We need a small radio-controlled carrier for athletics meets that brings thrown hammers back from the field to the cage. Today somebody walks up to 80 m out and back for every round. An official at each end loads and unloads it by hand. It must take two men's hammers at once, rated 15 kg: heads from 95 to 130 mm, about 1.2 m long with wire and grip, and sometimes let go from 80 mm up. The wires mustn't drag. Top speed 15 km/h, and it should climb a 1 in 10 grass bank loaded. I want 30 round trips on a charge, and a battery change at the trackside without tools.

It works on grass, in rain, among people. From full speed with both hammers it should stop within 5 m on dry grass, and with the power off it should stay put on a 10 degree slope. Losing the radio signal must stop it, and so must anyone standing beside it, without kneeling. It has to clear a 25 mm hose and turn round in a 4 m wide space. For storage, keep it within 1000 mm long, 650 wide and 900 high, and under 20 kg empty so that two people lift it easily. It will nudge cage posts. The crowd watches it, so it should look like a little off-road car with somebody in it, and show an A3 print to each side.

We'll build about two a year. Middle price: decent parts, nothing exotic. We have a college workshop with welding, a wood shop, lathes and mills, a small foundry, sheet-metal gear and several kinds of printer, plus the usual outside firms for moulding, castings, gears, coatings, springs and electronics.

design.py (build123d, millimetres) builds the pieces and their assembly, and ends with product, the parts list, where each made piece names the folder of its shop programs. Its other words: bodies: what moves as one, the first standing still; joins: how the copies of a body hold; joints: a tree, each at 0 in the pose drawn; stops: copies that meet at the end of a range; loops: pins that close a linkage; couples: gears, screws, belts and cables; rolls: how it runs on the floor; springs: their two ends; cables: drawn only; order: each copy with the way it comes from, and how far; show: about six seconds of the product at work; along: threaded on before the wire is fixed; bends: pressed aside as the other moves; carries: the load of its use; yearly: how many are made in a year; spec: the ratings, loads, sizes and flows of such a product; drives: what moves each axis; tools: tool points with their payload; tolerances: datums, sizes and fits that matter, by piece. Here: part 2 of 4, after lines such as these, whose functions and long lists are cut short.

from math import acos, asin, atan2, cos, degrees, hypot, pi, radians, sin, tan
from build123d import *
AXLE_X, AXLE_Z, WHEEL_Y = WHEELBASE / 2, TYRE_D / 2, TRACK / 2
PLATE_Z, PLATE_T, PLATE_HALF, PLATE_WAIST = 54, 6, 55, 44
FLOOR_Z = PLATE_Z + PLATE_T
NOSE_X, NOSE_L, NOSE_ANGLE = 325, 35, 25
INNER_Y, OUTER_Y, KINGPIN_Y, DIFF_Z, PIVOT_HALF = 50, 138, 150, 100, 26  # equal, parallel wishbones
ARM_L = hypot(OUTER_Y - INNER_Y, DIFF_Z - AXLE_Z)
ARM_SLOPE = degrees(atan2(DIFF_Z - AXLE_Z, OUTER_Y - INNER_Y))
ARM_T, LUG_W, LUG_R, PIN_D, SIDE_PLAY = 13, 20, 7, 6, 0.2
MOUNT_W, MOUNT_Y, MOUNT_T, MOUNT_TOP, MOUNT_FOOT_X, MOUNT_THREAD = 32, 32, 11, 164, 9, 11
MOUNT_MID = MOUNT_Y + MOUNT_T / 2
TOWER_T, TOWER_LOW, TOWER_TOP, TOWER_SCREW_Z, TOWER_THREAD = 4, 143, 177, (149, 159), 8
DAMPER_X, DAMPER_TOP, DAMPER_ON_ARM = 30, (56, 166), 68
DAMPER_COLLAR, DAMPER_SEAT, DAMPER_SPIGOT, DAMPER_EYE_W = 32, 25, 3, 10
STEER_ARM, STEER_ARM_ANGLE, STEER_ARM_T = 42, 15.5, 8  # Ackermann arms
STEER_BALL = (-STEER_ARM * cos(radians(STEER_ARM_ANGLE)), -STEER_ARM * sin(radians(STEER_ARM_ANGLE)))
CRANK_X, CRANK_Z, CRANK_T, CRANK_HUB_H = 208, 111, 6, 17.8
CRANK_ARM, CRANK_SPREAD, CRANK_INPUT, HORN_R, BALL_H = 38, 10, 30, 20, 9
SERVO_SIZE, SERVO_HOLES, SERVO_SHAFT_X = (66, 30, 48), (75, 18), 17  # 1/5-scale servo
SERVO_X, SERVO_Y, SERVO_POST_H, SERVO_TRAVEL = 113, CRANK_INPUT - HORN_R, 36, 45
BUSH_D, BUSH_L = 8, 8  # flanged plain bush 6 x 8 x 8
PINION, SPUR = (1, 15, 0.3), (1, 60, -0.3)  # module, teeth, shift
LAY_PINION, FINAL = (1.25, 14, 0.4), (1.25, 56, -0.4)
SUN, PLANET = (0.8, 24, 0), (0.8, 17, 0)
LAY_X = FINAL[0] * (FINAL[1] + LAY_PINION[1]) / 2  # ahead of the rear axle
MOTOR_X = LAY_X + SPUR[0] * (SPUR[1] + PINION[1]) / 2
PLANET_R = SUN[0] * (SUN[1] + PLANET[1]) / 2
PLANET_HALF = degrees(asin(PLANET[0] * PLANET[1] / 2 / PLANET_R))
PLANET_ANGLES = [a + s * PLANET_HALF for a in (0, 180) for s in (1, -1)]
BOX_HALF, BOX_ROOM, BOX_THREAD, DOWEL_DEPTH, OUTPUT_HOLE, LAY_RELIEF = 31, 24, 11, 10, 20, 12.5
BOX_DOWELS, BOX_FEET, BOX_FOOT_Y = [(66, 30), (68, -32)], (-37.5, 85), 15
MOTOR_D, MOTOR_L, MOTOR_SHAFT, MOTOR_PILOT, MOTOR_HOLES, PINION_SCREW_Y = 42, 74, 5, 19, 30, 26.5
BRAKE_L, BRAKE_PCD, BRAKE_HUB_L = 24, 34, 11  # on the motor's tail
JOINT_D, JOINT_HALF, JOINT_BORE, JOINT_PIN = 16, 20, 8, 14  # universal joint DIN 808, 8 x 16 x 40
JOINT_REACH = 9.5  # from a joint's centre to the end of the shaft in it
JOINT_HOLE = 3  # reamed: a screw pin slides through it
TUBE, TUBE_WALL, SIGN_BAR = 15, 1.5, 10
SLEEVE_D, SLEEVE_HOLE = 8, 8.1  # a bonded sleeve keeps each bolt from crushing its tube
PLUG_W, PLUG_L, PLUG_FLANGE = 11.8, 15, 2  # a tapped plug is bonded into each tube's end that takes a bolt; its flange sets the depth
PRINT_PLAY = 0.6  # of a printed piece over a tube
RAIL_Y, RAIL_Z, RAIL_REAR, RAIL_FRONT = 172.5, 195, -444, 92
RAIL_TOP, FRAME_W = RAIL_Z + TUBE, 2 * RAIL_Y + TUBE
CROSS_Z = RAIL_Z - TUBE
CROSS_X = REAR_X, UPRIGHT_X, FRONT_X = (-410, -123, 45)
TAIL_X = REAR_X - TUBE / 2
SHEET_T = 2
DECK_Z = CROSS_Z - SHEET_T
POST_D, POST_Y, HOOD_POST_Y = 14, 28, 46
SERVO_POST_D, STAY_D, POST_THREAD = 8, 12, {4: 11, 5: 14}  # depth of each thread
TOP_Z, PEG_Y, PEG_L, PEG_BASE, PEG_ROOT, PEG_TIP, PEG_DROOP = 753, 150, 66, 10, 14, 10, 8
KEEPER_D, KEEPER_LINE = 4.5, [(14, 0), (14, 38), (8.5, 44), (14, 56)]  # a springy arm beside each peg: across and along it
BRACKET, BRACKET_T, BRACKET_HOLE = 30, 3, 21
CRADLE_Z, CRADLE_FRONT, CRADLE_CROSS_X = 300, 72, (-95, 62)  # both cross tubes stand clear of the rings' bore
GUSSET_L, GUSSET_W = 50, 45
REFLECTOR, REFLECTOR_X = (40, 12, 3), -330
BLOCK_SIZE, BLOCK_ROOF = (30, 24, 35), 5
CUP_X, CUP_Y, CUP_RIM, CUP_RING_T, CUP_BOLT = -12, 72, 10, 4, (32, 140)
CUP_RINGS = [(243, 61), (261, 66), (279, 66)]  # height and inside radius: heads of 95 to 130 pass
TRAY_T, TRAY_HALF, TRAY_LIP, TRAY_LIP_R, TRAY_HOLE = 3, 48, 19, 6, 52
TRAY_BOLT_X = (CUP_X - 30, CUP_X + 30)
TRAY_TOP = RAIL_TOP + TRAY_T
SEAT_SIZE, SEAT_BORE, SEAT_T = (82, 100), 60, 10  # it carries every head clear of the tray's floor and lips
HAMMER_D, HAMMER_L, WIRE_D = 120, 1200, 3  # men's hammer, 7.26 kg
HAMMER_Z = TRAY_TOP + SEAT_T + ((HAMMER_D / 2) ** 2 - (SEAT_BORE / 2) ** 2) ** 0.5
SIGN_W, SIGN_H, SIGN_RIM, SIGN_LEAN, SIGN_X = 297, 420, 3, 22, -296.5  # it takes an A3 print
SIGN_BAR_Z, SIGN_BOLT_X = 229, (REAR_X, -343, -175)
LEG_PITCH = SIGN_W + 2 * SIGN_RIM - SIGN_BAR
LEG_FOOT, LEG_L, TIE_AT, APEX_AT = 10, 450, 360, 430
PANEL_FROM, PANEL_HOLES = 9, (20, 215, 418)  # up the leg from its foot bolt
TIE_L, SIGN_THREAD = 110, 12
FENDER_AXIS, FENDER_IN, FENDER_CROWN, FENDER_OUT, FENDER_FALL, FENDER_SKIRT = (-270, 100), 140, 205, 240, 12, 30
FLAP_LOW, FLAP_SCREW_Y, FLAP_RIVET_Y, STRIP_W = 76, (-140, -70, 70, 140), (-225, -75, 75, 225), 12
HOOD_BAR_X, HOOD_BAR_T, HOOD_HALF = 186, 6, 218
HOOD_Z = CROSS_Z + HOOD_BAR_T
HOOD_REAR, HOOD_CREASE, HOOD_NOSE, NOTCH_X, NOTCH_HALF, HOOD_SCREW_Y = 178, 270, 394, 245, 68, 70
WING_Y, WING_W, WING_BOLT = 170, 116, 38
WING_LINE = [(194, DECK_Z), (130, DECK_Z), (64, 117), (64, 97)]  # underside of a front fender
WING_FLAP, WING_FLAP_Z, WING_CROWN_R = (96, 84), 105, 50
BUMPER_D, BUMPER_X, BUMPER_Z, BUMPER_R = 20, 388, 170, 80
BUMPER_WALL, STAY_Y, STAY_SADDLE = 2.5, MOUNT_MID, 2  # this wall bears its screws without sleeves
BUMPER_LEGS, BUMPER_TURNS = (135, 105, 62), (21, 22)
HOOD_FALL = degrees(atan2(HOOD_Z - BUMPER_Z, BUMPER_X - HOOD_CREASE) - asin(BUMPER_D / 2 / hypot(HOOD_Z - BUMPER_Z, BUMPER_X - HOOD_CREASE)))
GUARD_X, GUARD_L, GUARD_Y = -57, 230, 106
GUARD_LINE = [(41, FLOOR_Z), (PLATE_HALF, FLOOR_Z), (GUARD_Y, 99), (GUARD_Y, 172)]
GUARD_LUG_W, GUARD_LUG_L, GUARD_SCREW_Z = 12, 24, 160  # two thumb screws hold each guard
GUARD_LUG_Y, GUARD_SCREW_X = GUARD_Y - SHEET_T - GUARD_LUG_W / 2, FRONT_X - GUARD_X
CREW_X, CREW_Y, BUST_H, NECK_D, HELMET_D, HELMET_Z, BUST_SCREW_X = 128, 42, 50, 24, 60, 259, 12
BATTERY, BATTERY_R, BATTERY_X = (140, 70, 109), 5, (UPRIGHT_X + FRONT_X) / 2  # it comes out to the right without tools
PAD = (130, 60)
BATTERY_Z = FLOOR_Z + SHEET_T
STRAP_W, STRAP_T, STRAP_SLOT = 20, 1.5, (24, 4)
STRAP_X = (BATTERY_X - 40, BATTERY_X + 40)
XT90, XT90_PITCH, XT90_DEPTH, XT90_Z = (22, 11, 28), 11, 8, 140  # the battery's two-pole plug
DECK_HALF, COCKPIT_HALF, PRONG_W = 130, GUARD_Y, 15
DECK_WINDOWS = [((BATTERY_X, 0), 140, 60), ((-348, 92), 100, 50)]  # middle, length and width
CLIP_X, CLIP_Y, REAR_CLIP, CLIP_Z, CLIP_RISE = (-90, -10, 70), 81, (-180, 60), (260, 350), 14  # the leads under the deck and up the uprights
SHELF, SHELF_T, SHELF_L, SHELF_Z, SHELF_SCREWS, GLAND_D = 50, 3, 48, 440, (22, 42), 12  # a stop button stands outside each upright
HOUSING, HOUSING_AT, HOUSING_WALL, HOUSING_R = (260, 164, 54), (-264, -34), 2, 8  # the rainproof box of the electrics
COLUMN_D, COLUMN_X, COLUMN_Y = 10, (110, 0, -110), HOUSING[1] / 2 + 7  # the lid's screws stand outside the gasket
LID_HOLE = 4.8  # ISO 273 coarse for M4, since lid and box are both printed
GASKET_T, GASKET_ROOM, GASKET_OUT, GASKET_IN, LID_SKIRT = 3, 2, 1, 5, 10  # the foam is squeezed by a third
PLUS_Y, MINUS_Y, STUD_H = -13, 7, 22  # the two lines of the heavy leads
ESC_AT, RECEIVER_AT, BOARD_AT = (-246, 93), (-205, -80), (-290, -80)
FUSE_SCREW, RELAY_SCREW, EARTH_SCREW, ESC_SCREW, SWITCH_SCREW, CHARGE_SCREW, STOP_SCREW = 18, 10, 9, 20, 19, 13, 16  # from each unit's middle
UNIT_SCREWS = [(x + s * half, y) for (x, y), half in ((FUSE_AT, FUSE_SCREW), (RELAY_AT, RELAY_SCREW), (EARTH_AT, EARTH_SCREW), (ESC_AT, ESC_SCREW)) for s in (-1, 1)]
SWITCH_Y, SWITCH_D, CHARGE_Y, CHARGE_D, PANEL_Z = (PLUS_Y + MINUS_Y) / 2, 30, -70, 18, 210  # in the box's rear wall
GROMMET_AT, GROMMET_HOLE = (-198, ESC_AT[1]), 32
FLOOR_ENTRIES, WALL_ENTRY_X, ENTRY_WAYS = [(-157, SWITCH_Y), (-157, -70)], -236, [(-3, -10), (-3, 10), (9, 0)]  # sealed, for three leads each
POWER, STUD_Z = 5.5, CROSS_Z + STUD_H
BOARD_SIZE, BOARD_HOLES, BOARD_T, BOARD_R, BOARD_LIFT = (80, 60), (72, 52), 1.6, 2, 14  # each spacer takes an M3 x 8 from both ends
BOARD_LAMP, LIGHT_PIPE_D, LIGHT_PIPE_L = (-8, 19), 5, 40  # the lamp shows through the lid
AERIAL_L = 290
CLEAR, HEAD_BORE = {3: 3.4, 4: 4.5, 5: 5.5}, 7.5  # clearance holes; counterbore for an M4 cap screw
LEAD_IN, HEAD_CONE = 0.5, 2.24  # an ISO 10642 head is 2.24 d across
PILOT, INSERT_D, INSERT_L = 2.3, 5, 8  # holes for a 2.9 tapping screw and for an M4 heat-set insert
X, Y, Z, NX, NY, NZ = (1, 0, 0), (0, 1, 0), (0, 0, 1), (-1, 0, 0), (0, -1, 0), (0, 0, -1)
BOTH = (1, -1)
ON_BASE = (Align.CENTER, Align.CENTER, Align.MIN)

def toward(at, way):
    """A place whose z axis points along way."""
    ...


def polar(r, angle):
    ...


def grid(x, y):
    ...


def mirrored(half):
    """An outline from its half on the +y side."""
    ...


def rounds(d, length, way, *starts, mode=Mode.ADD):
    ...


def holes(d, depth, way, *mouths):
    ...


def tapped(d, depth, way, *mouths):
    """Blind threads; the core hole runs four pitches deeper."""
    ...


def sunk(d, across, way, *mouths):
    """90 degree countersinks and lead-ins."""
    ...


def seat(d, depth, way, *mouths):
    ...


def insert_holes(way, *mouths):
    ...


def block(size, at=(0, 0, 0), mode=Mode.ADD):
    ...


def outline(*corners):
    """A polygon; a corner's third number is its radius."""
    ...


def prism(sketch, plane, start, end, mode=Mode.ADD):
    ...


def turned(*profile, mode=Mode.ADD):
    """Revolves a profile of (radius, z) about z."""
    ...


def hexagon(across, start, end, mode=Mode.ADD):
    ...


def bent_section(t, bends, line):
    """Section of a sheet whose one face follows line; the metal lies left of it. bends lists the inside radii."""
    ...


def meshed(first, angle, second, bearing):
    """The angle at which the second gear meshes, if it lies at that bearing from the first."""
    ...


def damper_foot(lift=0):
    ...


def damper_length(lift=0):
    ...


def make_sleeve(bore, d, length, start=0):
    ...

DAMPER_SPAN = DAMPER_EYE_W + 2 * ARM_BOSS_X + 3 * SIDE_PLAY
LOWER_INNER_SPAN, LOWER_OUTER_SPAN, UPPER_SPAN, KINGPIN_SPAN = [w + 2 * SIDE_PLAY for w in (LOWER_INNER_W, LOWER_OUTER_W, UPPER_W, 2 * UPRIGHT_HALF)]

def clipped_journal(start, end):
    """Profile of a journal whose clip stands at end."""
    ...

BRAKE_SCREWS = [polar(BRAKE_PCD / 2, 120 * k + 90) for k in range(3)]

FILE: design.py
def make_motor_stator():
    """z = 0 is the mounting face and the shaft points to -z; -y is up."""
    with BuildPart() as stator:
        turned((2.55, -1.5), (MOTOR_PILOT / 2 - 0.02, -1.5), (MOTOR_PILOT / 2 - 0.02, 0), (MOTOR_D / 2, 0, 1), (MOTOR_D / 2, MOTOR_L, 1), (2.55, MOTOR_L), (2.55, MOTOR_L - 8), (10, MOTOR_L - 8), (10, 10), (2.55, 10))
        for z in range(14, 48, 6):
            turned((MOTOR_D / 2 - 1.5, z), (MOTOR_D / 2, z), (MOTOR_D / 2, z + 3), (MOTOR_D / 2 - 1.5, z + 3), mode=Mode.SUBTRACT)
        block((20, 10, 24), (0, -MOTOR_D / 2, MOTOR_L - 24))  # potted phase leads and sensor lead
        holes(3, 7.5, NZ, *[(*p, MOTOR_L) for p in BRAKE_SCREWS])
        holes(4, 8, Z, *[(0, s * MOTOR_HOLES / 2, 0) for s in BOTH])
    return stator.part


def make_motor_rotor():
    """Its shaft has a flat at each end."""
    tail = MOTOR_L + BRAKE_HUB_L
    with BuildPart() as rotor:
        turned((0, -16), (2.495, -16), (2.495, 10.1), (9.7, 10.1), (9.7, MOTOR_L - 8.1), (2.495, MOTOR_L - 8.1), (2.495, tail), (0, tail))
        for z, length in ((-16, 14), (MOTOR_L, BRAKE_HUB_L)):
            block((2, 6, length), (3, 0, z), Mode.SUBTRACT)
    return rotor.part


def make_brake_body():
    """z = 0 is the motor's tail. Springs clamp the disc whenever the coil is dead; they and the coil are inside."""
    r = MOTOR_D / 2
    with BuildPart() as body:
        turned((5.6, 0), (r, 0), (r, BRAKE_L, 1.5), (0, BRAKE_L), (0, BRAKE_HUB_L + 1), (5.6, BRAKE_HUB_L + 1), (5.6, 7.1), (14, 7.1), (14, 3.9), (5.6, 3.9))
        holes(CLEAR[3], BRAKE_L, Z, *[(*p, 0) for p in BRAKE_SCREWS])
    return body.part


def make_brake_disc():
    with BuildPart() as disc:
        turned((0, 1), (5.5, 1), (5.5, 4), (13.5, 4), (13.5, 7), (5.5, 7), (5.5, BRAKE_HUB_L), (0, BRAKE_HUB_L))
        holes(MOTOR_SHAFT + 0.02, BRAKE_HUB_L, Z, (0, 0, 0))
        block((1, 4, BRAKE_HUB_L - 1), (2.52, 0, 1))
    return disc.part


def make_joint_fork():
    """Origin in the joint's centre, hub toward +z, trunnions along x."""
    with BuildPart() as fork:
        rounds(JOINT_D, JOINT_HALF + 3.5, Z, (0, 0, -3.5))
        prism(outline((-9, JOINT_HALF), (-9, 8), (-3.5, 8), (-3.5, -3.5, 3.5), (3.5, -3.5, 3.5), (3.5, 8), (9, 8), (9, JOINT_HALF)), Plane.YZ, -9, 9, Mode.INTERSECT)
        block((9.1, JOINT_D, 12), (0, 0, -4), Mode.SUBTRACT)
        seat(JOINT_BORE, JOINT_HALF, NZ, (0, 0, JOINT_HALF))
        holes(4.05, JOINT_D, X, (-JOINT_D / 2, 0, 0))
        holes(JOINT_HOLE, JOINT_D, X, (-JOINT_D / 2, 0, JOINT_PIN))
        holes(4, JOINT_D / 2, X, (0, 0, JOINT_PIN))  # thread of the screw pin
    return fork.part


def make_joint_cross():
    with BuildPart() as cross:
        Box(9, 9, 7)
        rounds(4, 15, X, (-7.5, 0, 0))
        rounds(4, 15, Y, (0, -7.5, 0))
    return cross.part


def make_half_shaft():
    """z = 0 is the centre of the inner joint."""
    r, near, far = JOINT_BORE / 2 - 0.01, JOINT_REACH, ARM_L - JOINT_REACH
    with BuildPart() as shaft:
        turned((0, near), (r - LEAD_IN, near), (r, near + LEAD_IN), (r, JOINT_HALF), (5, JOINT_HALF), (5, ARM_L - JOINT_HALF), (r, ARM_L - JOINT_HALF), (r, far - LEAD_IN), (r - LEAD_IN, far), (0, far))
        holes(JOINT_HOLE, 20, X, (-10, 0, JOINT_PIN), (-10, 0, ARM_L - JOINT_PIN))
    return shaft.part


# ================================================================ steering
CRANK_BALLS = [(CRANK_ARM, CRANK_SPREAD), (CRANK_ARM, -CRANK_SPREAD), (0, CRANK_INPUT)]


def make_bellcrank():
    nose, wide, side = CRANK_ARM + 7, CRANK_SPREAD + 7, CRANK_INPUT + 7
    with BuildPart() as crank:
        prism(outline((-8, -8, 8), (8, -8, 20), (nose - 9, -wide, 12), (nose, -wide, 6), (nose, wide, 6), (14, wide, 6), (7, side, 6), (-8, side, 6)), Plane.XY, 0, CRANK_T)
        rounds(15, CRANK_HUB_H, Z, (0, 0, 0))
        holes(BUSH_D, CRANK_HUB_H, Z, (0, 0, 0))
        holes(5, CRANK_T, Z, *[(x, y, 0) for x, y in CRANK_BALLS])
    return crank.part


def make_ball_stud():
    """z = 0 is the face that it is screwed against."""
    with BuildPart() as stud:
        rounds(5, 6, NZ, (0, 0, 0))
        hexagon(8, 0, 2.5)
        rounds(4, BALL_H, Z, (0, 0, 0))
        with Locations((0, 0, BALL_H)):
            Sphere(4.5)
        hexagon(3, BALL_H + 1.5, BALL_H + 5, Mode.SUBTRACT)
    return stud.part


def make_ball_socket():
    """Origin in the ball's centre, shank along +x."""
    with BuildPart() as socket:
        Cylinder(7, 5)
        block((10, 6, 5), (5, 0, -2.5))
        rounds(8, 13, X, (9, 0, 0))
        Sphere(4.55, mode=Mode.SUBTRACT)
        holes(5, 12, NX, (22, 0, 0))
    return socket.part


def make_servo_case():
    """z = 0 is the underside of its ears."""
    length, width, high = SERVO_SIZE
    with BuildPart() as case:
        block(SERVO_SIZE, (0, 0, 14 - high))
        fillet(case.edges().filter_by(Axis.Z), 2)
        block((length + 18, width, 3))
        holes(CLEAR[4], 3, Z, *[(x, y, 0) for x, y in grid(SERVO_HOLES[0] / 2, SERVO_HOLES[1] / 2)])
        holes(8.1, 12, NZ, (SERVO_SHAFT_X, 0, 14))
    return case.part


def make_servo_output():
    """z = 0 is the underside of the horn."""
    with BuildPart() as output:
        rounds(8, 17.9, Z, (0, 0, -12.9))
        holes(3, 9, NZ, (0, 0, 5))
    return output.part


def make_servo_saver():
    with BuildPart() as saver:
        prism(outline((-7, 0), (7, 0), (6, HORN_R + 6, 5.5), (-6, HORN_R + 6, 5.5)), Plane.XY, 0, CRANK_T)
        rounds(18, 8, Z, (0, 0, 0))
        holes(8, 5, Z, (0, 0, 0))
        holes(CLEAR[3], 8, Z, (0, 0, 0))
        holes(5, CRANK_T, Z, (0, HORN_R, 0))
    return saver.part


# ================================================================ chassis
def post(d, length, thread):
    """A round pillar, tapped at both ends."""
    with BuildPart() as pillar:
        rounds(d, length, Z, (0, 0, 0))
        chamfer(pillar.edges().filter_by(GeomType.CIRCLE), LEAD_IN)
        tapped(thread, POST_THREAD[thread], Z, (0, 0, 0))
        tapped(thread, POST_THREAD[thread], NZ, (0, 0, length))
    return pillar.part


STAY_X = AXLE_X + MOUNT_W / 2 + TOWER_T


def make_frame_post():
    return post(POST_D, DECK_Z - FLOOR_Z, 5)


CRANK_POST_H = CRANK_Z - 1 - FLOOR_Z
CRANK_CLIP = CRANK_POST_H + CRANK_HUB_H + 2 + SIDE_PLAY


def make_crank_post():
    r = POST_D / 2
    with BuildPart() as pillar:
        turned((0, 0), (r - LEAD_IN, 0), (r, LEAD_IN), (r, CRANK_POST_H), *clipped_journal(CRANK_POST_H, CRANK_CLIP))
        tapped(5, POST_THREAD[5], Z, (0, 0, 0))
    return pillar.part


def make_servo_post():
    return post(SERVO_POST_D, SERVO_POST_H, 4)


STAY_L = BUMPER_X - BUMPER_D / 2 + STAY_SADDLE - STAY_X


def make_bumper_stay():
    """The bumper lies in the saddle at its end."""
    with BuildPart() as stay:
        add(post(STAY_D, STAY_L, 5))
        holes(BUMPER_D, STAY_D, X, (-STAY_D / 2, 0, BUMPER_X - STAY_X))
    return stay.part


def make_deck_spacer():
    return make_sleeve(CLEAR[4], 10, DECK_Z - MOUNT_TOP)


FRAME_POSTS = [(x, s * y) for x, y in (*[(x, POST_Y) for x in CROSS_X], (HOOD_BAR_X, HOOD_POST_Y)) for s in BOTH]
GUARD_LUGS = [(GUARD_X + x, y) for x, y in grid(GUARD_SCREW_X, GUARD_LUG_Y)]
DECK_BOLTS = [(x, s * GUARD_LUG_Y) for x in (FRONT_X, UPRIGHT_X) for s in BOTH]  # through the cross members; the front pair holds the guards' lugs
DECK_SCREWS = grid(AXLE_X, MOUNT_MID)
SERVO_POSTS = [(SERVO_X + x, SERVO_Y + y) for x, y in grid(SERVO_HOLES[0] / 2, SERVO_HOLES[1] / 2)]
MOUNT_FEET = [(sx * AXLE_X + s * MOUNT_FOOT_X, sy * MOUNT_MID) for sx in BOTH for sy in BOTH for s in BOTH]
GEARBOX_FEET = [(x - AXLE_X, s * BOX_FOOT_Y) for x in BOX_FEET for s in BOTH]
PLATE_LINE = [(TAIL_X, PLATE_Z), (NOSE_X, PLATE_Z), (NOSE_X + polar(NOSE_L, NOSE_ANGLE)[0], PLATE_Z + polar(NOSE_L, NOSE_ANGLE)[1])]
PLATE_BENDS = [10]


def make_chassis_plate():
    half = [(TAIL_X, PLATE_WAIST, 6), (-235, PLATE_WAIST, 30), (-195, PLATE_HALF, 30), (205, PLATE_HALF, 30), (240, PLATE_WAIST, 30), (NOSE_X + NOSE_L + 5, PLATE_WAIST)]
    with BuildPart() as plate:
        prism(bent_section(PLATE_T, PLATE_BENDS, PLATE_LINE), Plane.XZ, -PLATE_HALF, PLATE_HALF)
        prism(outline(*mirrored(half)), Plane.XY, 0, 100, Mode.INTERSECT)
        for d, spots in ((5, [*FRAME_POSTS, *MOUNT_FEET, *GEARBOX_FEET, (CRANK_X, 0)]), (4, SERVO_POSTS)):
            holes(CLEAR[d], PLATE_T, Z, *[(x, y, PLATE_Z) for x, y in spots])
            sunk(CLEAR[d], HEAD_CONE * d, Z, *[(x, y, PLATE_Z) for x, y in spots])
        with BuildSketch(Plane.XY.offset(PLATE_Z)), Locations(*[(x, s * (BATTERY[1] / 2 + STRAP_T)) for x in STRAP_X for s in BOTH]):
            SlotOverall(*STRAP_SLOT)
        extrude(amount=PLATE_T, mode=Mode.SUBTRACT)
    return plate.part


PLASTIC_BEND_R = 6
GUARD_BENDS = [PLASTIC_BEND_R, PLASTIC_BEND_R]


def make_side_guard():
    with BuildPart() as guard:
        prism(bent_section(SHEET_T, GUARD_BENDS, GUARD_LINE), Plane.YZ, -GUARD_L / 2, GUARD_L / 2)
        holes(CLEAR[4], SHEET_T, NY, *[(s * GUARD_SCREW_X, GUARD_Y, GUARD_SCREW_Z) for s in BOTH])
    return guard.part


def flat(corners, t):
    prism(outline(*corners), Plane.XY, 0, t)


def panel(x0, x1, half, t, r):
    flat(mirrored([(x0, half, r), (x1, half, r)]), t)


GUARD_LUG_THREAD = 10


def make_guard_lug():
    """z = 0 is the deck's underside."""
    with BuildPart() as lug:
        block((GUARD_LUG_W, GUARD_LUG_W, GUARD_LUG_L), (0, 0, -GUARD_LUG_L))
        tapped(4, GUARD_LUG_THREAD, NZ, (0, 0, 0))
        holes(4, GUARD_LUG_W, Y, (0, -GUARD_LUG_W / 2, GUARD_SCREW_Z - DECK_Z))
    return lug.part


def make_battery_pad():
    length, width = PAD
    with BuildPart() as pad:
        panel(-length / 2, length / 2, width / 2, SHEET_T, 4)
    return pad.part


def make_battery_strap():
    """It passes under the plate and over the battery, and closes on the right; opened, it is the battery's handle."""
    half, top = BATTERY[1] / 2, BATTERY_Z + BATTERY[2]
    with BuildPart() as strap:
        for t, mode in ((STRAP_T, Mode.ADD), (0, Mode.SUBTRACT)):
            side = [(half + t, PLATE_Z - t, 0.4 + t), (half + t, top + t, BATTERY_R + t)]
            prism(outline(*side, *[(-y, z, r) for y, z, r in reversed(side)]), Plane.YZ, -STRAP_W / 2, STRAP_W / 2, mode)
        block((STRAP_W + 6, 3, 12), (0, -half - STRAP_T - 1.5, top - 30))  # buckle
    return strap.part


# ================================================================ frame (tubes run along x)
def tube(start, end, bolts=()):
    """Each bolt is (x, side, thread); the wall on that side is opened for its sleeve."""
    with BuildPart() as section:
        with BuildSketch(Plane.YZ.offset(start)):
            Rectangle(TUBE, TUBE)
            Rectangle(TUBE - 2 * TUBE_WALL, TUBE - 2 * TUBE_WALL, mode=Mode.SUBTRACT)
        extrude(amount=end - start)
        for x, side, d in bolts:
            mouth = Vector(x, 0, 0) + Vector(side) * TUBE / 2
            holes(CLEAR[d], TUBE, -Vector(side), mouth)
            holes(SLEEVE_HOLE, TUBE / 2, -Vector(side), mouth)
    return section.part


def pairs(side, d, *places):
    return [(s * x, side, d) for x in places for s in BOTH]


BRACKET_X = UPRIGHT_X + TUBE / 2
CRADLE_MID = CRADLE_Z + TUBE / 2
BOLTS = {
    "Tail member": pairs(Z, 5, POST_Y) + pairs(Z, 4, RAIL_Y) + [(y, Y, 4) for y in FLAP_SCREW_Y],
    "Rail": [(x, Z, 4) for x in (*SIGN_BOLT_X, *TRAY_BOLT_X, BRACKET_X + BRACKET_HOLE)] + [(UPRIGHT_X, Z, 5), (FRONT_X, Z, 5)],
    "Upright": [(BRACKET_HOLE, NZ, 4), (CRADLE_MID - RAIL_TOP, NZ, 5)],
    "Top bar": pairs(Z, 5, RAIL_Y) + pairs(NY, 4, PEG_Y),
    "Cradle side": [(FRONT_X, Z, 5)] + [(x, Y, 5) for x in CRADLE_CROSS_X],
}


def make_rail():
    return tube(RAIL_REAR, RAIL_FRONT, BOLTS["Rail"])


def make_cross_member():
    """Solid, since two of them carry the whole load."""
    with BuildPart() as member:
        Box(FRAME_W, TUBE, TUBE)
        holes(CLEAR[5], TUBE, Z, *[(s * x, 0, -TUBE / 2) for x in (POST_Y, RAIL_Y) for s in BOTH])
        holes(CLEAR[4], TUBE, Z, *[(s * GUARD_LUG_Y, 0, -TUBE / 2) for s in BOTH])
    return member.part


def make_tail_member():
    return tube(-FRAME_W / 2, FRAME_W / 2, BOLTS["Tail member"])


SHELF_PILOTS = [(SHELF_Z - drop - RAIL_TOP, TUBE / 2, 0) for drop in SHELF_SCREWS]


def make_upright():
    with BuildPart() as upright:
        add(tube(PLUG_FLANGE, TOP_Z - RAIL_TOP - PLUG_FLANGE, BOLTS["Upright"]))
        holes(PILOT, TUBE, NY, *SHELF_PILOTS)  # through both walls, so that it serves either side
    return upright.part


def make_top_bar():
    return tube(-FRAME_W / 2, FRAME_W / 2, BOLTS["Top bar"])


def make_cradle_side():
    return tube(BRACKET_X + PLUG_FLANGE, CRADLE_FRONT, BOLTS["Cradle side"])


def make_cradle_cross():
    half = RAIL_Y - TUBE / 2 - PLUG_FLANGE
    return tube(-half, half)


def make_cradle_post():
    return tube(PLUG_FLANGE, CRADLE_Z - BLOCK_ROOF - RAIL_TOP - PLUG_FLANGE)


def make_crush_sleeve():
    return make_sleeve(CLEAR[5], SLEEVE_D, TUBE - TUBE_WALL)


def make_tube_plug():
    with BuildPart() as plug:
        block((PLUG_W, PLUG_W, PLUG_L))
        fillet(plug.edges().filter_by(Axis.Z), 1)
        chamfer(plug.edges().group_by(Axis.Z)[-1], LEAD_IN)
        block((TUBE, TUBE, PLUG_FLANGE))
        holes(5, PLUG_L, Z, (0, 0, 0))
    return plug.part


def make_foot_bracket():
    with BuildPart() as bracket:
        prism(outline((0, 0), (BRACKET, 0), (BRACKET, BRACKET_T), (BRACKET_T, BRACKET_T), (BRACKET_T, BRACKET), (0, BRACKET)), Plane.XZ, -TUBE / 2, TUBE / 2)
        holes(CLEAR[4], BRACKET_T, Z, (BRACKET_HOLE, 0, 0))
        holes(CLEAR[4], BRACKET_T, X, (0, 0, BRACKET_HOLE))
    return bracket.part


def make_corner_block():
    """z = 0 is its top, under the cradle's side bar."""
    with BuildPart() as corner:
        block(BLOCK_SIZE, (0, 0, -BLOCK_SIZE[2]))
        fillet(corner.edges().filter_by(Axis.Z), 3)
        block((TUBE + PRINT_PLAY, TUBE + PRINT_PLAY, BLOCK_SIZE[2] - BLOCK_ROOF), (0, 0, -BLOCK_SIZE[2]), Mode.SUBTRACT)
        holes(CLEAR[5], BLOCK_ROOF, NZ, (0, 0, 0))
    return corner.part


def make_gusset():
    """Origin under its screw; turned over, it serves the other corner."""
    front, out = CRADLE_CROSS_X[1] + TUBE / 2 - FRONT_X, TUBE / 2
    with BuildPart() as gusset:
        flat([(front, out, 2), (front - GUSSET_L, out, 2), (front - GUSSET_L, -out, 2), (front - TUBE, out - GUSSET_W, 2), (front, out - GUSSET_W, 2)], SHEET_T)
        holes(CLEAR[5], SHEET_T, Z, (0, 0, 0))
    return gusset.part


def make_reflector():
    with BuildPart() as reflector:
        block(REFLECTOR)
        fillet(reflector.edges().filter_by(Axis.Z), 3)
    return reflector.part


def on_peg(y, along):
    """A place beside the peg's axis."""
    return Pos(0, y, PEG_BASE) * Rot(0, -PEG_DROOP, 0) * Pos(0, 0, along)


def make_peg():
    """The hammer's wire snaps in between the peg and its keeper, and about 5 N pulls it out. z = 0 is the top bar's front face; two lips straddle the bar."""
    gap = (TUBE + PRINT_PLAY) / 2
    with BuildPart() as peg:
        prism(outline(*mirrored([(0, gap), (-4, gap), (-4, 15, 1), (PEG_BASE, 15, 4), (PEG_BASE + 4, 8)])), Plane.ZX, -8, 8)
        block((TUBE, KEEPER_LINE[0][0], PEG_BASE + 4), (0, KEEPER_LINE[0][0] / 2 + KEEPER_D, 0))
        with Locations(on_peg(0, 0)):
            Cone(PEG_ROOT / 2, PEG_TIP / 2, PEG_L - PEG_BASE, align=ON_BASE)
        fillet(peg.edges().sort_by(Axis.Z)[-1], 4)
        with BuildLine():
            FilletPolyline(*[on_peg(*corner).position for corner in KEEPER_LINE], radius=3)
        with BuildSketch(on_peg(*KEEPER_LINE[0])):
            Circle(KEEPER_D / 2)
        sweep()
        insert_holes(Z, (0, 0, 0))
    return peg.part


def make_stop_shelf():
    """z = 0 is its top face, and z points down."""
    with BuildPart() as shelf:
        prism(outline((0, 0), (SHELF, 0), (SHELF, SHELF_T), (SHELF_T, SHELF_T), (SHELF_T, SHELF), (0, SHELF)), Plane.YZ, -SHELF_L / 2, SHELF_L / 2)
        holes(CLEAR[3], SHELF_T, Y, *[(0, 0, drop) for drop in SHELF_SCREWS])
        holes(CLEAR[3], SHELF_T, Z, *[(s * STOP_SCREW, SHELF / 2, 0) for s in BOTH])
        holes(GLAND_D + 1, SHELF_T, Z, (0, CLIP_RISE, 0))
    return shelf.part


TRAY_LINE, TRAY_BENDS = [(-TRAY_HALF, TRAY_LIP), (-TRAY_HALF, 0), (TRAY_HALF, 0), (TRAY_HALF, TRAY_LIP)], [TRAY_T, TRAY_T]


def make_cradle_tray():
    with BuildPart() as tray:
        prism(bent_section(TRAY_T, TRAY_BENDS, TRAY_LINE), Plane.XZ, -FRAME_W / 2, FRAME_W / 2)
        fillet(tray.edges().filter_by(Axis.X).group_by(Axis.Z)[-1], TRAY_LIP_R)
        holes(TRAY_HOLE, TRAY_T, Z, *[(0, s * CUP_Y, 0) for s in BOTH])
        holes(CLEAR[4], TRAY_T, Z, *[(*p, 0) for p in grid(*CUP_BOLT)], *[(x - CUP_X, s * RAIL_Y, 0) for x in TRAY_BOLT_X for s in BOTH])
    return tray.part


def cup_ring(bore):
    """One storey of the two nests."""
    with BuildPart() as ring:
        with BuildSketch() as plan:
            with Locations((0, CUP_Y), (0, -CUP_Y)):
                Circle(CUP_RINGS[-1][1] + CUP_RIM)
            with Locations(*grid(*CUP_BOLT)):
                Circle(7)
            with Locations((0, CUP_Y), (0, -CUP_Y)):
                Circle(bore, mode=Mode.SUBTRACT)
        extrude(amount=CUP_RING_T)
        holes(CLEAR[4], CUP_RING_T, Z, *[(*p, 0) for p in grid(*CUP_BOLT)])
    return ring.part


def make_lower_ring():
    return cup_ring(CUP_RINGS[0][1])


def make_upper_ring():
    return cup_ring(CUP_RINGS[-1][1])


def make_long_spacer():
    return make_sleeve(CLEAR[4], 8, CUP_RINGS[0][0] - TRAY_TOP)


def make_short_spacer():
    return make_sleeve(CLEAR[4], 8, CUP_RINGS[1][0] - CUP_RINGS[0][0] - CUP_RING_T)


def make_hammer_seat():
    length, width = SEAT_SIZE
    with BuildPart() as pad:
        panel(-length / 2, length / 2, width / 2, SEAT_T, 20)
        holes(SEAT_BORE, SEAT_T, Z, (0, 0, 0))
    return pad.part


PEGS = [Location(Plane((BRACKET_X, s * PEG_Y, TOP_Z + TUBE / 2), x_dir=Z, z_dir=X)) for s in BOTH]
HAMMER_AT, WIRE_BOW, WIRE_ON_PEG = Vector(CUP_X, -CUP_Y, HAMMER_Z), Vector(0, 120, 325), (8.6, 36)
WIRE_WAY = ((PEGS[0] * on_peg(*WIRE_ON_PEG)).position - HAMMER_AT - WIRE_BOW).normalized()


def make_hammer():
    """The load. Its wire leans on the left peg, behind the keeper's crest."""
    r, inside = HAMMER_D / 2, 91
    top, twist, bow, way = Vector(0, 0, r), Vector(8, 22, r + 65), WIRE_BOW, WIRE_WAY
    rise = (bow - twist).normalized()
    free = HAMMER_L - HAMMER_D - (twist - top).length - (bow - twist).length - inside
    grip = Plane(bow + way * free, x_dir=way, z_dir=way.cross(Vector(Z)).cross(way))
    with BuildPart() as hammer:
        with BuildLine():
            Line(twist, bow - rise * 140)
            TangentArc(bow - rise * 140, bow + way * 140, tangent=rise)
            Line(bow + way * 140, bow + way * (free + 6))
        with BuildSketch(Plane(twist, z_dir=rise)):
            Circle(WIRE_D / 2)
        sweep()
        rounds(7, (twist - top).length + 3, twist - top, top)  # the wire's twisted end
        rounds(12, 14, Z, (0, 0, r - 2))  # swivel
        Sphere(r)
        prism(outline((0, 0, 4), (100, -60, 10), (100, 60, 10)), grip, -3, 3)
        prism(outline((14, 0, 2), (inside, -47, 4), (inside, 47, 4)), grip, -3, 3, Mode.SUBTRACT)
    return hammer.part


# ================================================================ sign (a leg's x = 0 is its foot bolt)
def up_the_leg(s):
    """(y, z) of a point on the left leg's centre line."""
    return RAIL_Y - s * sin(radians(SIGN_LEAN)), SIGN_BAR_Z + s * cos(radians(SIGN_LEAN))


SIGN_BAR_HALF = (LEG_PITCH - SIGN_BAR) / 2
PANEL_SCREW_X = LEG_PITCH / 2


def square_bar(start, end, bolts):
    """Each bolt is (x, side, thread)."""
    block((end - start, SIGN_BAR, SIGN_BAR), ((start + end) / 2, 0, -SIGN_BAR / 2))
    for x, side, d in bolts:
        holes(CLEAR[d], SIGN_BAR, -Vector(side), Vector(x, 0, 0) + Vector(side) * SIGN_BAR / 2)


def make_sign_bar():
    with BuildPart() as bar:
        square_bar(SIGN_X - SIGN_BAR_HALF, SIGN_X + SIGN_BAR_HALF, [(x, Z, 4) for x in SIGN_BOLT_X])
        for s in BOTH:
            tapped(4, SIGN_THREAD, (-s, 0, 0), (SIGN_X + s * SIGN_BAR_HALF, 0, 0))
    return bar.part


def make_sign_spacer():
    return make_sleeve(CLEAR[4], 12, SIGN_BAR_Z - SIGN_BAR / 2 - RAIL_TOP)


def make_sign_leg():
    with BuildPart() as leg:
        square_bar(-LEG_FOOT, LEG_L - LEG_FOOT, [(s, Z, 3) for s in PANEL_HOLES] + [(s, Y, 4) for s in (0, TIE_AT, APEX_AT)])
    return leg.part


def make_sign_tie():
    with BuildPart() as tie:
        square_bar(-TIE_L / 2, TIE_L / 2, pairs(Z, 4, up_the_leg(TIE_AT)[0]))
    return tie.part


def make_apex_plate():
    y = up_the_leg(APEX_AT)[0]
    with BuildPart() as plate:
        flat([(-y - 9, -7, 2), (y + 9, -7, 2), (y + 2, 12, 3), (-y - 2, 12, 3)], SHEET_T)
        holes(CLEAR[4], SHEET_T, Z, (y, 0, 0), (-y, 0, 0))
    return plate.part


def make_sign_panel():
    with BuildPart() as sign:
        panel(PANEL_FROM, PANEL_FROM + SIGN_H, SIGN_W / 2 + SIGN_RIM, SHEET_T, 3)
        holes(CLEAR[3], SHEET_T, Z, *[(x, s * PANEL_SCREW_X, 0) for x in PANEL_HOLES for s in BOTH])
    return sign.part


# ================================================================ body
def make_left_fender():
    """Origin on the axis of its curved front."""
    r, tail = CROSS_Z - FENDER_AXIS[1], TAIL_X - FENDER_AXIS[0]
    with BuildSketch() as section:
        with BuildLine():
            for top in (r, r - SHEET_T):
                Line((FENDER_IN, top), (FENDER_CROWN, top))
                TangentArc((FENDER_CROWN, top), (FENDER_OUT, top - FENDER_FALL), tangent=(1, 0))
            Line((FENDER_IN, r), (FENDER_IN, r - SHEET_T))
            Line((FENDER_OUT, r - FENDER_FALL), (FENDER_OUT, r - FENDER_FALL - SHEET_T))
        make_face()
    with BuildPart() as fender:
        prism(section.sketch, Plane.YZ, tail, 0)
        revolve(Plane.YZ * section.sketch, Axis.Y, 90)
        prism(section.sketch, Plane.YX, 0, FENDER_SKIRT)
        rounds(14, TUBE, Z, (SIGN_BOLT_X[1] - FENDER_AXIS[0], RAIL_Y, r))
        holes(CLEAR[4], TUBE + SHEET_T, Z, *[(x - FENDER_AXIS[0], RAIL_Y, r - SHEET_T) for x in SIGN_BOLT_X[:2]])
    return fender.part


def make_right_fender():
    return mirror(make_left_fender(), Plane.XZ)


FLAP_SCREW_Z, FLAP_RIVET_Z = CROSS_Z + TUBE / 2, FLAP_LOW + STRIP_W / 2


def make_rear_flap():
    """Lies in x (height above the ground) and y."""
    with BuildPart() as flap:
        flat(mirrored([(FLAP_LOW, FENDER_OUT, 2), (CROSS_Z - FENDER_FALL, FENDER_OUT), (CROSS_Z - 1, FENDER_CROWN + 10), (CROSS_Z, 160), (RAIL_Z - 1, 152)]), SHEET_T)
        holes(CLEAR[4], SHEET_T, Z, *[(FLAP_SCREW_Z, y, 0) for y in FLAP_SCREW_Y])
        holes(3.1, SHEET_T, Z, *[(FLAP_RIVET_Z, y, 0) for y in FLAP_RIVET_Y])
    return flap.part


def strip(half, d, spots):
    with BuildPart() as bar:
        panel(-STRIP_W / 2, STRIP_W / 2, half, SHEET_T, 2)
        holes(d, SHEET_T, Z, *[(0, y, 0) for y in spots])
    return bar.part


def make_flap_clamp():
    return strip(150, CLEAR[4], FLAP_SCREW_Y)


def make_flap_weight():
    return strip(FENDER_OUT, 3.1, FLAP_RIVET_Y)


WING_FLAP_X, WING_BENDS = WING_LINE[-1][0] - SHEET_T, [PLASTIC_BEND_R, WING_CROWN_R]


def make_front_fender():
    with BuildPart() as fender:
        prism(bent_section(SHEET_T, WING_BENDS, WING_LINE[::-1]), Plane.XZ, -WING_W / 2, WING_W / 2)
        holes(CLEAR[4], SHEET_T, Z, *[(HOOD_BAR_X, s * WING_BOLT, DECK_Z) for s in BOTH])
        holes(CLEAR[3], SHEET_T, X, *[(WING_FLAP_X, s * WING_BOLT, WING_FLAP_Z) for s in BOTH])
    return fender.part


def make_front_flap():
    """x = 0 is the line of its screws."""
    width, drop = WING_FLAP
    with BuildPart() as flap:
        flat(mirrored([(8, width / 2 + 8, 2), (8 - drop, width / 2 - 14, 4)]), SHEET_T)
        holes(CLEAR[3], SHEET_T, Z, *[(0, s * WING_BOLT, 0) for s in BOTH])
    return flap.part


HOOD_BOLT_Y = [sy * (WING_Y + s * WING_BOLT) for sy in BOTH for s in BOTH]  # the aerial stands in the first
HOOD_LINE = [(HOOD_REAR, HOOD_Z), (HOOD_CREASE, HOOD_Z), (HOOD_NOSE, HOOD_Z - (HOOD_NOSE - HOOD_CREASE) * tan(radians(HOOD_FALL)))]
HOOD_UP = Vector(sin(radians(HOOD_FALL)), 0, cos(radians(HOOD_FALL)))
HOOD_BENDS = [40]

def make_hood():
    half = [(NOTCH_X, NOTCH_HALF, 3), (HOOD_REAR, NOTCH_HALF), (HOOD_REAR, HOOD_HALF, 3), (238, 212, 4), (245, 185, 4), (322, 147, 40), (HOOD_NOSE + 4, 103)]
    with BuildPart() as hood:
        prism(bent_section(SHEET_T, HOOD_BENDS, HOOD_LINE), Plane.XZ, -HOOD_HALF, HOOD_HALF)
        prism(outline(*mirrored(half)), Plane.XY, 0, 200, Mode.INTERSECT)
        holes(CLEAR[4], SHEET_T, Z, *[(HOOD_BAR_X, y, HOOD_Z) for y in HOOD_BOLT_Y])
        holes(CLEAR[4], BUMPER_D, HOOD_UP, *[(BUMPER_X, s * HOOD_SCREW_Y, BUMPER_Z) for s in BOTH])
    return hood.part


def make_hood_bar():
    with BuildPart() as bar:
        block((TUBE, 2 * HOOD_HALF, HOOD_BAR_T))
        holes(CLEAR[4], HOOD_BAR_T, Z, *[(0, y, 0) for y in HOOD_BOLT_Y])
        holes(CLEAR[5], HOOD_BAR_T, Z, *[(0, s * HOOD_POST_Y, 0) for s in BOTH])
    return bar.part


def bumper_corners():
    """Centre line of the bumper's left half."""
    corners, heading = [(0, 0)], 90
    for leg, turn in zip(BUMPER_LEGS, (0, *BUMPER_TURNS)):
        heading += turn
        corners.append((corners[-1][0] + polar(leg, heading)[0], corners[-1][1] + polar(leg, heading)[1]))
    return corners[1:]


def make_bumper():
    with BuildPart() as bumper:
        with BuildLine() as path:
            FilletPolyline(*mirrored(bumper_corners()[::-1]), radius=BUMPER_R)
        with BuildSketch(Plane(path.wire() @ 0, z_dir=path.wire() % 0)):
            Circle(BUMPER_D / 2)
            Circle(BUMPER_D / 2 - BUMPER_WALL, mode=Mode.SUBTRACT)
        sweep()
        holes(CLEAR[5], 2 * BUMPER_D, X, *[(-BUMPER_D, s * STAY_Y, 0) for s in BOTH])
        holes(CLEAR[4], 2 * BUMPER_D, HOOD_UP, *[Vector(0, s * HOOD_SCREW_Y, 0) - HOOD_UP * BUMPER_D for s in BOTH])
    return bumper.part


SHOULDER = (0, 24, 36)


def make_bust():
    """A hollow driver's trunk with a neck for the helmet and a flat for each arm."""
    rows = [(0, -4, 30, 29), (20, -5, 29, 30), (38, -6, 25, 30), (BUST_H - 4, -3, 18, 21), (BUST_H, 0, 14, 14)]
    with BuildPart() as bust:
        for wall, levels, mode in ((0, rows, Mode.ADD), (9, rows[:3], Mode.SUBTRACT)):
            for z, x, a, b in levels:
                with BuildSketch(Plane.XY.offset(z)), Locations((x, 0)):
                    Ellipse(a - wall / 2, b - wall)
            loft(mode=mode)
        rounds(NECK_D, 14, Z, (0, 0, BUST_H - 2))
        rounds(8, 42, Z, *[(s * BUST_SCREW_X, 0, 0) for s in BOTH])
        holes(PILOT, 13, Z, *[(s * BUST_SCREW_X, 0, 0) for s in BOTH])
        for s in BOTH:
            block((80, 20, 60), (0, s * (SHOULDER[1] + 10), 0), Mode.SUBTRACT)
    return bust.part


def make_crew_arm():
    """Origin in the shoulder, half way through its thickness; it reaches forward."""
    with BuildPart() as arm:
        prism(outline((-11, 9, 9), (-6, -34, 9), (46, -34, 5), (46, -21, 5), (14, -19, 5), (9, 9, 9)), Plane.XZ, -7, 7)
        chamfer(arm.edges().filter_by(Plane.XZ), 2.5)
    return arm.part


def make_helmet():
    r = HELMET_D / 2
    with BuildPart() as helmet:
        Sphere(r)
        prism(outline((10, 23), (56, 4), (56, 1), (10, 14)), Plane.XZ, -19, 19)  # peak
        prism(outline((8, -10), (46, -14, 4), (42, -26, 4), (8, -26)), Plane.XZ, -16, 16)  # chin guard
        Sphere(r - 3, mode=Mode.SUBTRACT)
        turned((0, -r), (NECK_D / 2 + 3, -r), (NECK_D / 2 + 3, -18), (0, -18))
        block((20, 36, 15), (25, 0, -9), Mode.SUBTRACT)  # eye port; it ends under the peak's root
        holes(NECK_D + 0.5, 14, Z, (0, 0, -r))
        block((40, 40, 5), (0, 0, -r - 4), Mode.SUBTRACT)
    return helmet.part


# ================================================================ electrics
BOARD_POSTS = [(BOARD_AT[0] + x, BOARD_AT[1] + y) for x, y in grid(BOARD_HOLES[0] / 2, BOARD_HOLES[1] / 2)]
COLUMNS = [(x, s * COLUMN_Y) for x in COLUMN_X for s in BOTH]
HOUSING_SCREWS = [(HOUSING_AT[0] + x, HOUSING_AT[1] + y) for x, y in COLUMNS]
LAMP_IN_LID = tuple(Vector(BOARD_AT) + Vector(BOARD_LAMP) - Vector(HOUSING_AT))
WALL_ENTRY_Z = STUD_Z - ENTRY_WAYS[0][0]


def make_deck():
    """It carries the electrics and the crew, and braces the four pivot mounts against each other."""
    nose, tip, outer, inner = HOOD_BAR_X + TUBE / 2, AXLE_X + 8, MOUNT_MID + PRONG_W / 2, MOUNT_MID - PRONG_W / 2
    with BuildPart() as deck:
        flat(mirrored([(TAIL_X, DECK_HALF, 4), (BRACKET_X, DECK_HALF, 4), (BRACKET_X, COCKPIT_HALF, 8), (nose, COCKPIT_HALF, 4), (nose, HOOD_POST_Y + 14, 4), (nose + 20, outer, 20),
                       (tip, outer, 4), (tip, inner, 4), (nose, inner, 8)]), SHEET_T)
        holes(CLEAR[5], SHEET_T, Z, *[(*p, 0) for p in FRAME_POSTS])
        holes(CLEAR[4], SHEET_T, Z, *[(*p, 0) for p in DECK_SCREWS + DECK_BOLTS + GUARD_LUGS[2:]])
        holes(CLEAR[3], SHEET_T, Z, *[(*p, 0) for p in UNIT_SCREWS + BOARD_POSTS + HOUSING_SCREWS])
        holes(3.1, SHEET_T, Z, *[(CREW_X + x, y, 0) for x, y in grid(BUST_SCREW_X, CREW_Y)])
        holes(GROMMET_HOLE, SHEET_T, Z, *[(*p, 0) for p in (GROMMET_AT, *FLOOR_ENTRIES)])
        with BuildSketch():
            for middle, length, width in DECK_WINDOWS:
                with Locations(middle):
                    RectangleRounded(length, width, 10)
        extrude(amount=SHEET_T, mode=Mode.SUBTRACT)
    return deck.part


def housing_plan(grow, columns=()):
    """The outline of the electrics box, grown by so much all round."""
    x, y, r, out = HOUSING[0] / 2 + grow, HOUSING[1] / 2 + grow, COLUMN_D / 2 + grow, COLUMN_Y + COLUMN_D / 2 + grow
    ears = [corner for at in columns for corner in ((at + r, y, 1), (at + r, out, r - 1), (at - r, out, r - 1), (at - r, y, 1))]
    return outline(*mirrored([(x, y, HOUSING_R + grow), *ears, (-x, y, HOUSING_R + grow)]))


def make_electrics_box():
    """A wall that is sealed onto the deck, which is its floor and takes its heat. The columns' tops stop the lid."""
    length, width, high = HOUSING
    behind = lambda y: (-length / 2, y - HOUSING_AT[1], PANEL_Z - CROSS_Z)
    with BuildPart() as box:
        prism(housing_plan(0, COLUMN_X), Plane.XY, 0, high)
        prism(housing_plan(-HOUSING_WALL), Plane.XY, 0, high, Mode.SUBTRACT)
        rounds(COLUMN_D - 0.4, GASKET_ROOM, Z, *[(*p, high) for p in COLUMNS])
        insert_holes(NZ, *[(*p, high + GASKET_ROOM) for p in COLUMNS])
        holes(PILOT, 13, Z, *[(*p, 0) for p in COLUMNS])
        for y, d, screw in ((SWITCH_Y, SWITCH_D, SWITCH_SCREW), (CHARGE_Y, CHARGE_D, CHARGE_SCREW)):
            holes(d + PRINT_PLAY, HOUSING_WALL, X, behind(y))
            holes(CLEAR[3], HOUSING_WALL, X, behind(y - screw), behind(y + screw))
        holes(GROMMET_HOLE, HOUSING_WALL, NY, (WALL_ENTRY_X - HOUSING_AT[0], width / 2, WALL_ENTRY_Z - CROSS_Z))
    return box.part


def make_box_lid():
    """z = 0 is its underside. The skirt sheds the rain and stiffens it."""
    room = GASKET_OUT + PRINT_PLAY / 2
    with BuildPart() as lid:
        prism(housing_plan(room + HOUSING_WALL, COLUMN_X), Plane.XY, -LID_SKIRT, HOUSING_WALL)
        chamfer(lid.edges().group_by(Axis.Z)[-1], LEAD_IN)
        prism(housing_plan(room, COLUMN_X), Plane.XY, -LID_SKIRT, 0, Mode.SUBTRACT)
        holes(LID_HOLE, HOUSING_WALL, Z, *[(*p, 0) for p in COLUMNS])
        holes(LIGHT_PIPE_D + PRINT_PLAY, HOUSING_WALL, Z, LAMP_IN_LID)
    return lid.part


def make_light_pipe():
    r = LIGHT_PIPE_D / 2
    with BuildPart() as pipe:
        turned((0, -LIGHT_PIPE_L), (r, -LIGHT_PIPE_L), (r, 0), (r + 2, 0), (r + 2, 4, 3), (0, 4))
    return pipe.part


def make_lid_gasket():
    with BuildPart() as gasket:
        prism(housing_plan(GASKET_OUT), Plane.XY, 0, GASKET_T)
        prism(housing_plan(-GASKET_IN), Plane.XY, 0, GASKET_T, Mode.SUBTRACT)
    return gasket.part


def make_board():
    with BuildPart() as board:
        panel(-BOARD_SIZE[0] / 2, BOARD_SIZE[0] / 2, BOARD_SIZE[1] / 2, BOARD_T, BOARD_R)
        holes(3.2, BOARD_T, Z, *[(*p, 0) for p in grid(BOARD_HOLES[0] / 2, BOARD_HOLES[1] / 2)])
    return board.part


def make_board_spacer():
    with BuildPart() as spacer:
        hexagon(5.5, 0, BOARD_LIFT)
        holes(3, BOARD_LIFT, Z, (0, 0, 0))
    return spacer.part


def unit_case(size, screw):
    block(size)
    fillet(edges().filter_by(Axis.Z), 3)
    holes(3, 8, Z, (screw, 0, 0), (-screw, 0, 0))


def make_battery():
    with BuildPart() as battery:
        block(BATTERY)
        fillet(battery.edges().filter_by(Axis.X), BATTERY_R)
        block((XT90[1] - 0.04, 2 * XT90_DEPTH, XT90[0]), (0, -BATTERY[1] / 2, XT90_Z - BATTERY_Z - XT90[0] / 2), Mode.SUBTRACT)  # XT90 socket
    return battery.part


def make_battery_plug():
    with BuildPart() as plug:
        block(XT90)
        holes(6, XT90[2], Z, *[(s * XT90_PITCH / 2, 0, 0) for s in BOTH])  # each takes a lead and its contact
    return plug.part


def make_speed_controller():
    with BuildPart() as esc:
        unit_case((56, 46, 26), ESC_SCREW)
        for k in range(8):
            block((2, 36, 8), (5.5 * k - 19.25, 0, 26))
        block((30, 30, 8), (0, 0, 34))
        holes(27, 5, NZ, (0, 0, 42))
        rounds(12, 5, NZ, (0, 0, 42))
    return esc.part


def make_relay():
    with BuildPart() as relay:
        unit_case((32, 32, 30), RELAY_SCREW)
        rounds(6, 44, X, (-22, 0, STUD_H))
    return relay.part


def make_fuse_holder():
    with BuildPart() as holder:
        unit_case((56, 22, 26), FUSE_SCREW)
        block((36, 16, 4), (0, 0, 26))
        rounds(6, 64, X, (-32, 0, STUD_H))
    return holder.part


def make_earth_block():
    with BuildPart() as earth:
        unit_case((28, 16, 26), EARTH_SCREW)
    return earth.part


def make_master_switch():
    """z = 0 is the face that seals against the wall; the knob is on -z."""
    with BuildPart() as switch:
        unit_case((48, 44, 28), SWITCH_SCREW)
        rounds(SWITCH_D, 6, NZ, (0, 0, 0))
        block((28, 8, 12), (0, 0, -18))
        rounds(6, 8, Z, *[(y - SWITCH_Y, STUD_Z - PANEL_Z, 28) for y in (PLUS_Y, MINUS_Y)])
    return switch.part


def make_charge_socket():
    """z = 0 is the face that seals against the wall; the cap is on -z."""
    with BuildPart() as socket:
        unit_case((34, 24, 22), CHARGE_SCREW)
        turned((0, 0), (CHARGE_D / 2, 0), (CHARGE_D / 2, -10, 2), (0, -10))
    return socket.part


def make_stop_button():
    with BuildPart() as button:
        unit_case((48, 48, 42), STOP_SCREW)
        turned((0, 42), (15, 42), (15, 50), (9, 50), (9, 60), (20, 60), (20, 72, 8), (0, 74))
        rounds(GLAND_D, 14, NZ, (0, CLIP_RISE - SHELF / 2, 0))
    return button.part


def make_receiver():
    with BuildPart() as receiver:
        block((44, 30, 15))
        fillet(receiver.edges().filter_by(Axis.Z), 3)
    return receiver.part


def make_aerial():
    """z = 0 is the face of its base."""
    with BuildPart() as aerial:
        turned((0, -20), (2, -20), (2, 0), (5.5, 0), (5.5, 14), (3, 22), (1.5, 22), (1.5, 70), (3, 70), (3, 80), (1.5, 80), (1.5, AERIAL_L - 8), (2.5, AERIAL_L - 8), (2.5, AERIAL_L), (0, AERIAL_L))
    return aerial.part


# ================================================================ places
# Corners in the order front left, front right, rear left, rear right; in each, y points outward.
CORNERS = [Pos(sx * AXLE_X, 0, 0) * Rot(0, 0, 90 - 90 * sy) for sx in BOTH for sy in BOTH]
OUTBOARD = [sx * sy for sx in BOTH for sy in BOTH]  # a corner's x toward the nearer end of the car, where its damper is
FRONT, REAR = CORNERS[:2], CORNERS[2:]
SPOKE_TURN = [Rot(0, 0, a) for a in (240, 240, 60, 60)]
along_axle = lambda y, z=AXLE_Z: Pos(0, y, z) * Rot(-90, 0, 0)
on_arm = lambda dz: Pos(0, INNER_Y, DIFF_Z + dz) * Rot(-ARM_SLOPE, 0, 0)
on_kingpin = Pos(0, KINGPIN_Y, AXLE_Z)
cross_pin = lambda length: toward((-length / 2, 0, 0), X)
FLIP = Rot(180, 0, 0)
SIDES = (Location(), FLIP)

DAMPER_LEAN = degrees(atan2(damper_foot()[0] - DAMPER_TOP[0], DAMPER_TOP[1] - damper_foot()[1]))
DAMPER_TOPS = [c * Pos(s * DAMPER_X, *DAMPER_TOP) * Rot(DAMPER_LEAN, 0, 0) for c, s in zip(CORNERS, OUTBOARD)]
DAMPER_FEET = [top * Pos(0, 0, -damper_length()) for top in DAMPER_TOPS]
BUMP_STOPS = [foot * Pos(0, 0, DAMPER_SEAT + DAMPER_SPIGOT) for foot in DAMPER_FEET]
DAMPER_PINS = [foot * toward((s * (DAMPER_EYE_W / 2 + SIDE_PLAY - DAMPER_SPAN / 2), 0, 0), (-s, 0, 0)) for foot, s in zip(DAMPER_FEET, OUTBOARD)]
TOWER_X = AXLE_X + MOUNT_W / 2

# Hinge pins and kingpins, each with a clip at both ends.
on_pivot = lambda dz, y: [c * on_arm(dz) * Location(Plane((0, y, 0), x_dir=NZ, z_dir=X)) for c in CORNERS]
PINS = {
    "Lower inner pin": (LOWER_INNER_SPAN, on_pivot(-PIVOT_HALF, 0)),
    "Lower outer pin": (LOWER_OUTER_SPAN, on_pivot(-PIVOT_HALF, ARM_L)),
    "Upper pin": (UPPER_SPAN, on_pivot(PIVOT_HALF, 0) + on_pivot(PIVOT_HALF, ARM_L)),
    "Kingpin": (KINGPIN_SPAN, [c * on_kingpin * Rot(0, 0, -90) for c in FRONT]),
}
HINGE_CLIPS = [(f"{name}-{k}", pin * side * Pos(0, 0, span / 2 + 0.02)) for name, (span, pins) in PINS.items() for k, pin in enumerate(pins, 1) for side in SIDES]

# The gear train, each wheel turned into mesh with the one before it.
on_shaft = lambda x: Pos(x - AXLE_X, 0, 0) * along_axle(0, DIFF_Z)


def planet_angles(case):
    first = meshed(SUN, 0, PLANET, case + PLANET_HALF)
    second = meshed(PLANET, first, PLANET, case - 90)
    return first, second, meshed(PLANET, second, SUN, case - PLANET_HALF + 180)


CASE_ANGLE = -(planet_angles(0)[2] % (360 / SUN[1])) / 2
LAY_ANGLE = meshed(FINAL, CASE_ANGLE, LAY_PINION, 0)
DIFF = on_shaft(0) * Rot(0, 0, CASE_ANGLE)
LAY = on_shaft(LAY_X) * Rot(0, 0, LAY_ANGLE)
ROTOR = on_shaft(MOTOR_X) * Rot(0, 0, meshed(SPUR, LAY_ANGLE, PINION, 0))
PLANETS = [on_shaft(0) * Pos(*polar(PLANET_R, CASE_ANGLE + a)) * Rot(0, 0, planet_angles(CASE_ANGLE)[k % 2] + 180 * (k // 2)) * Rot(180 * (k % 2), 0, 0) for k, a in enumerate(PLANET_ANGLES)]
GEARBOX = Pos(-AXLE_X, 0, DIFF_Z)
MOTOR_TAIL = Pos(0, 0, BOX_HALF + MOTOR_L)

SHAFTS = [c * on_arm(0) * Rot(-90, 0, 0) for c in REAR]
QUARTER = Rot(0, 0, 90)
FORKS = [place * Rot(0, 0, turn) for c, shaft, turn in zip(REAR, SHAFTS, (180, 0))  # the end pins go in from behind
         for place in (c * along_axle(INNER_Y, DIFF_Z) * FLIP, shaft * QUARTER, shaft * Pos(0, 0, ARM_L) * QUARTER * FLIP, c * along_axle(OUTER_Y))]

# Steering links, from ball to ball.
HORN = Pos(SERVO_X + SERVO_SHAFT_X, SERVO_Y, CRANK_Z)
CRANK = Pos(CRANK_X, 0, CRANK_Z)
KNUCKLE_STUDS = [Vector(AXLE_X + STEER_BALL[0], s * (KINGPIN_Y + STEER_BALL[1]), AXLE_Z + STEER_ARM_T / 2) for s in BOTH]
CRANK_STUDS = [CRANK.position + Vector(x, y, CRANK_T) for x, y in CRANK_BALLS]
STUDS = [CRANK_STUDS[0], KNUCKLE_STUDS[0], CRANK_STUDS[1], KNUCKLE_STUDS[1], HORN.position + Vector(0, HORN_R, CRANK_T), CRANK_STUDS[2]]
BALLS = [stud + Vector(0, 0, BALL_H) for stud in STUDS]
TIE_ROD_L, DRAG_LINK_L = 108, 54


def socket_place(ball, other):
    way = (other - ball).normalized()
    return Location(Plane(ball, x_dir=way, z_dir=way.cross(Vector(Z)).cross(way)))


SOCKETS = [socket_place(ball, BALLS[k ^ 1]) for k, ball in enumerate(BALLS)]
rod_place = lambda k, length: SOCKETS[k] * toward((((BALLS[k] - BALLS[k + 1]).length + length) / 2, 0, 0), X)

ACROSS, UPRIGHT = Rot(0, 0, 90), Rot(0, -90, 0)
SIDE_Y = [s * RAIL_Y for s in BOTH]
TUBES = {
    "Tail member": [Pos(REAR_X, 0, CROSS_Z + TUBE / 2) * ACROSS],
    "Rail": [Pos(0, y, RAIL_Z + TUBE / 2) for y in SIDE_Y],
    "Upright": [Pos(UPRIGHT_X, y, RAIL_TOP) * UPRIGHT for y in SIDE_Y],
    "Top bar": [Pos(UPRIGHT_X, 0, TOP_Z + TUBE / 2) * ACROSS],
    "Cradle side": [Pos(0, y, CRADLE_MID) for y in SIDE_Y],
}
SLEEVES = [(f"{name}-{k}", place * toward(Vector(x, 0, 0) + Vector(side) * TUBE / 2, -Vector(side))) for name in TUBES for k, place in enumerate(TUBES[name], 1) for x, side, _ in BOLTS[name]]
LEGS = [Location(Plane((SIGN_X + sx * LEG_PITCH / 2, s * RAIL_Y, SIGN_BAR_Z), x_dir=(0, -s * sin(radians(SIGN_LEAN)), cos(radians(SIGN_LEAN))), z_dir=(0, s * cos(radians(SIGN_LEAN)), sin(radians(SIGN_LEAN))))) for sx in BOTH for s in BOTH]
PANELS = [Pos(-LEG_PITCH / 2, 0, 0) * leg * Pos(0, 0, SIGN_BAR / 2) for leg in LEGS[:2]]
LEG_FACE = (LEG_PITCH + SIGN_BAR) / 2
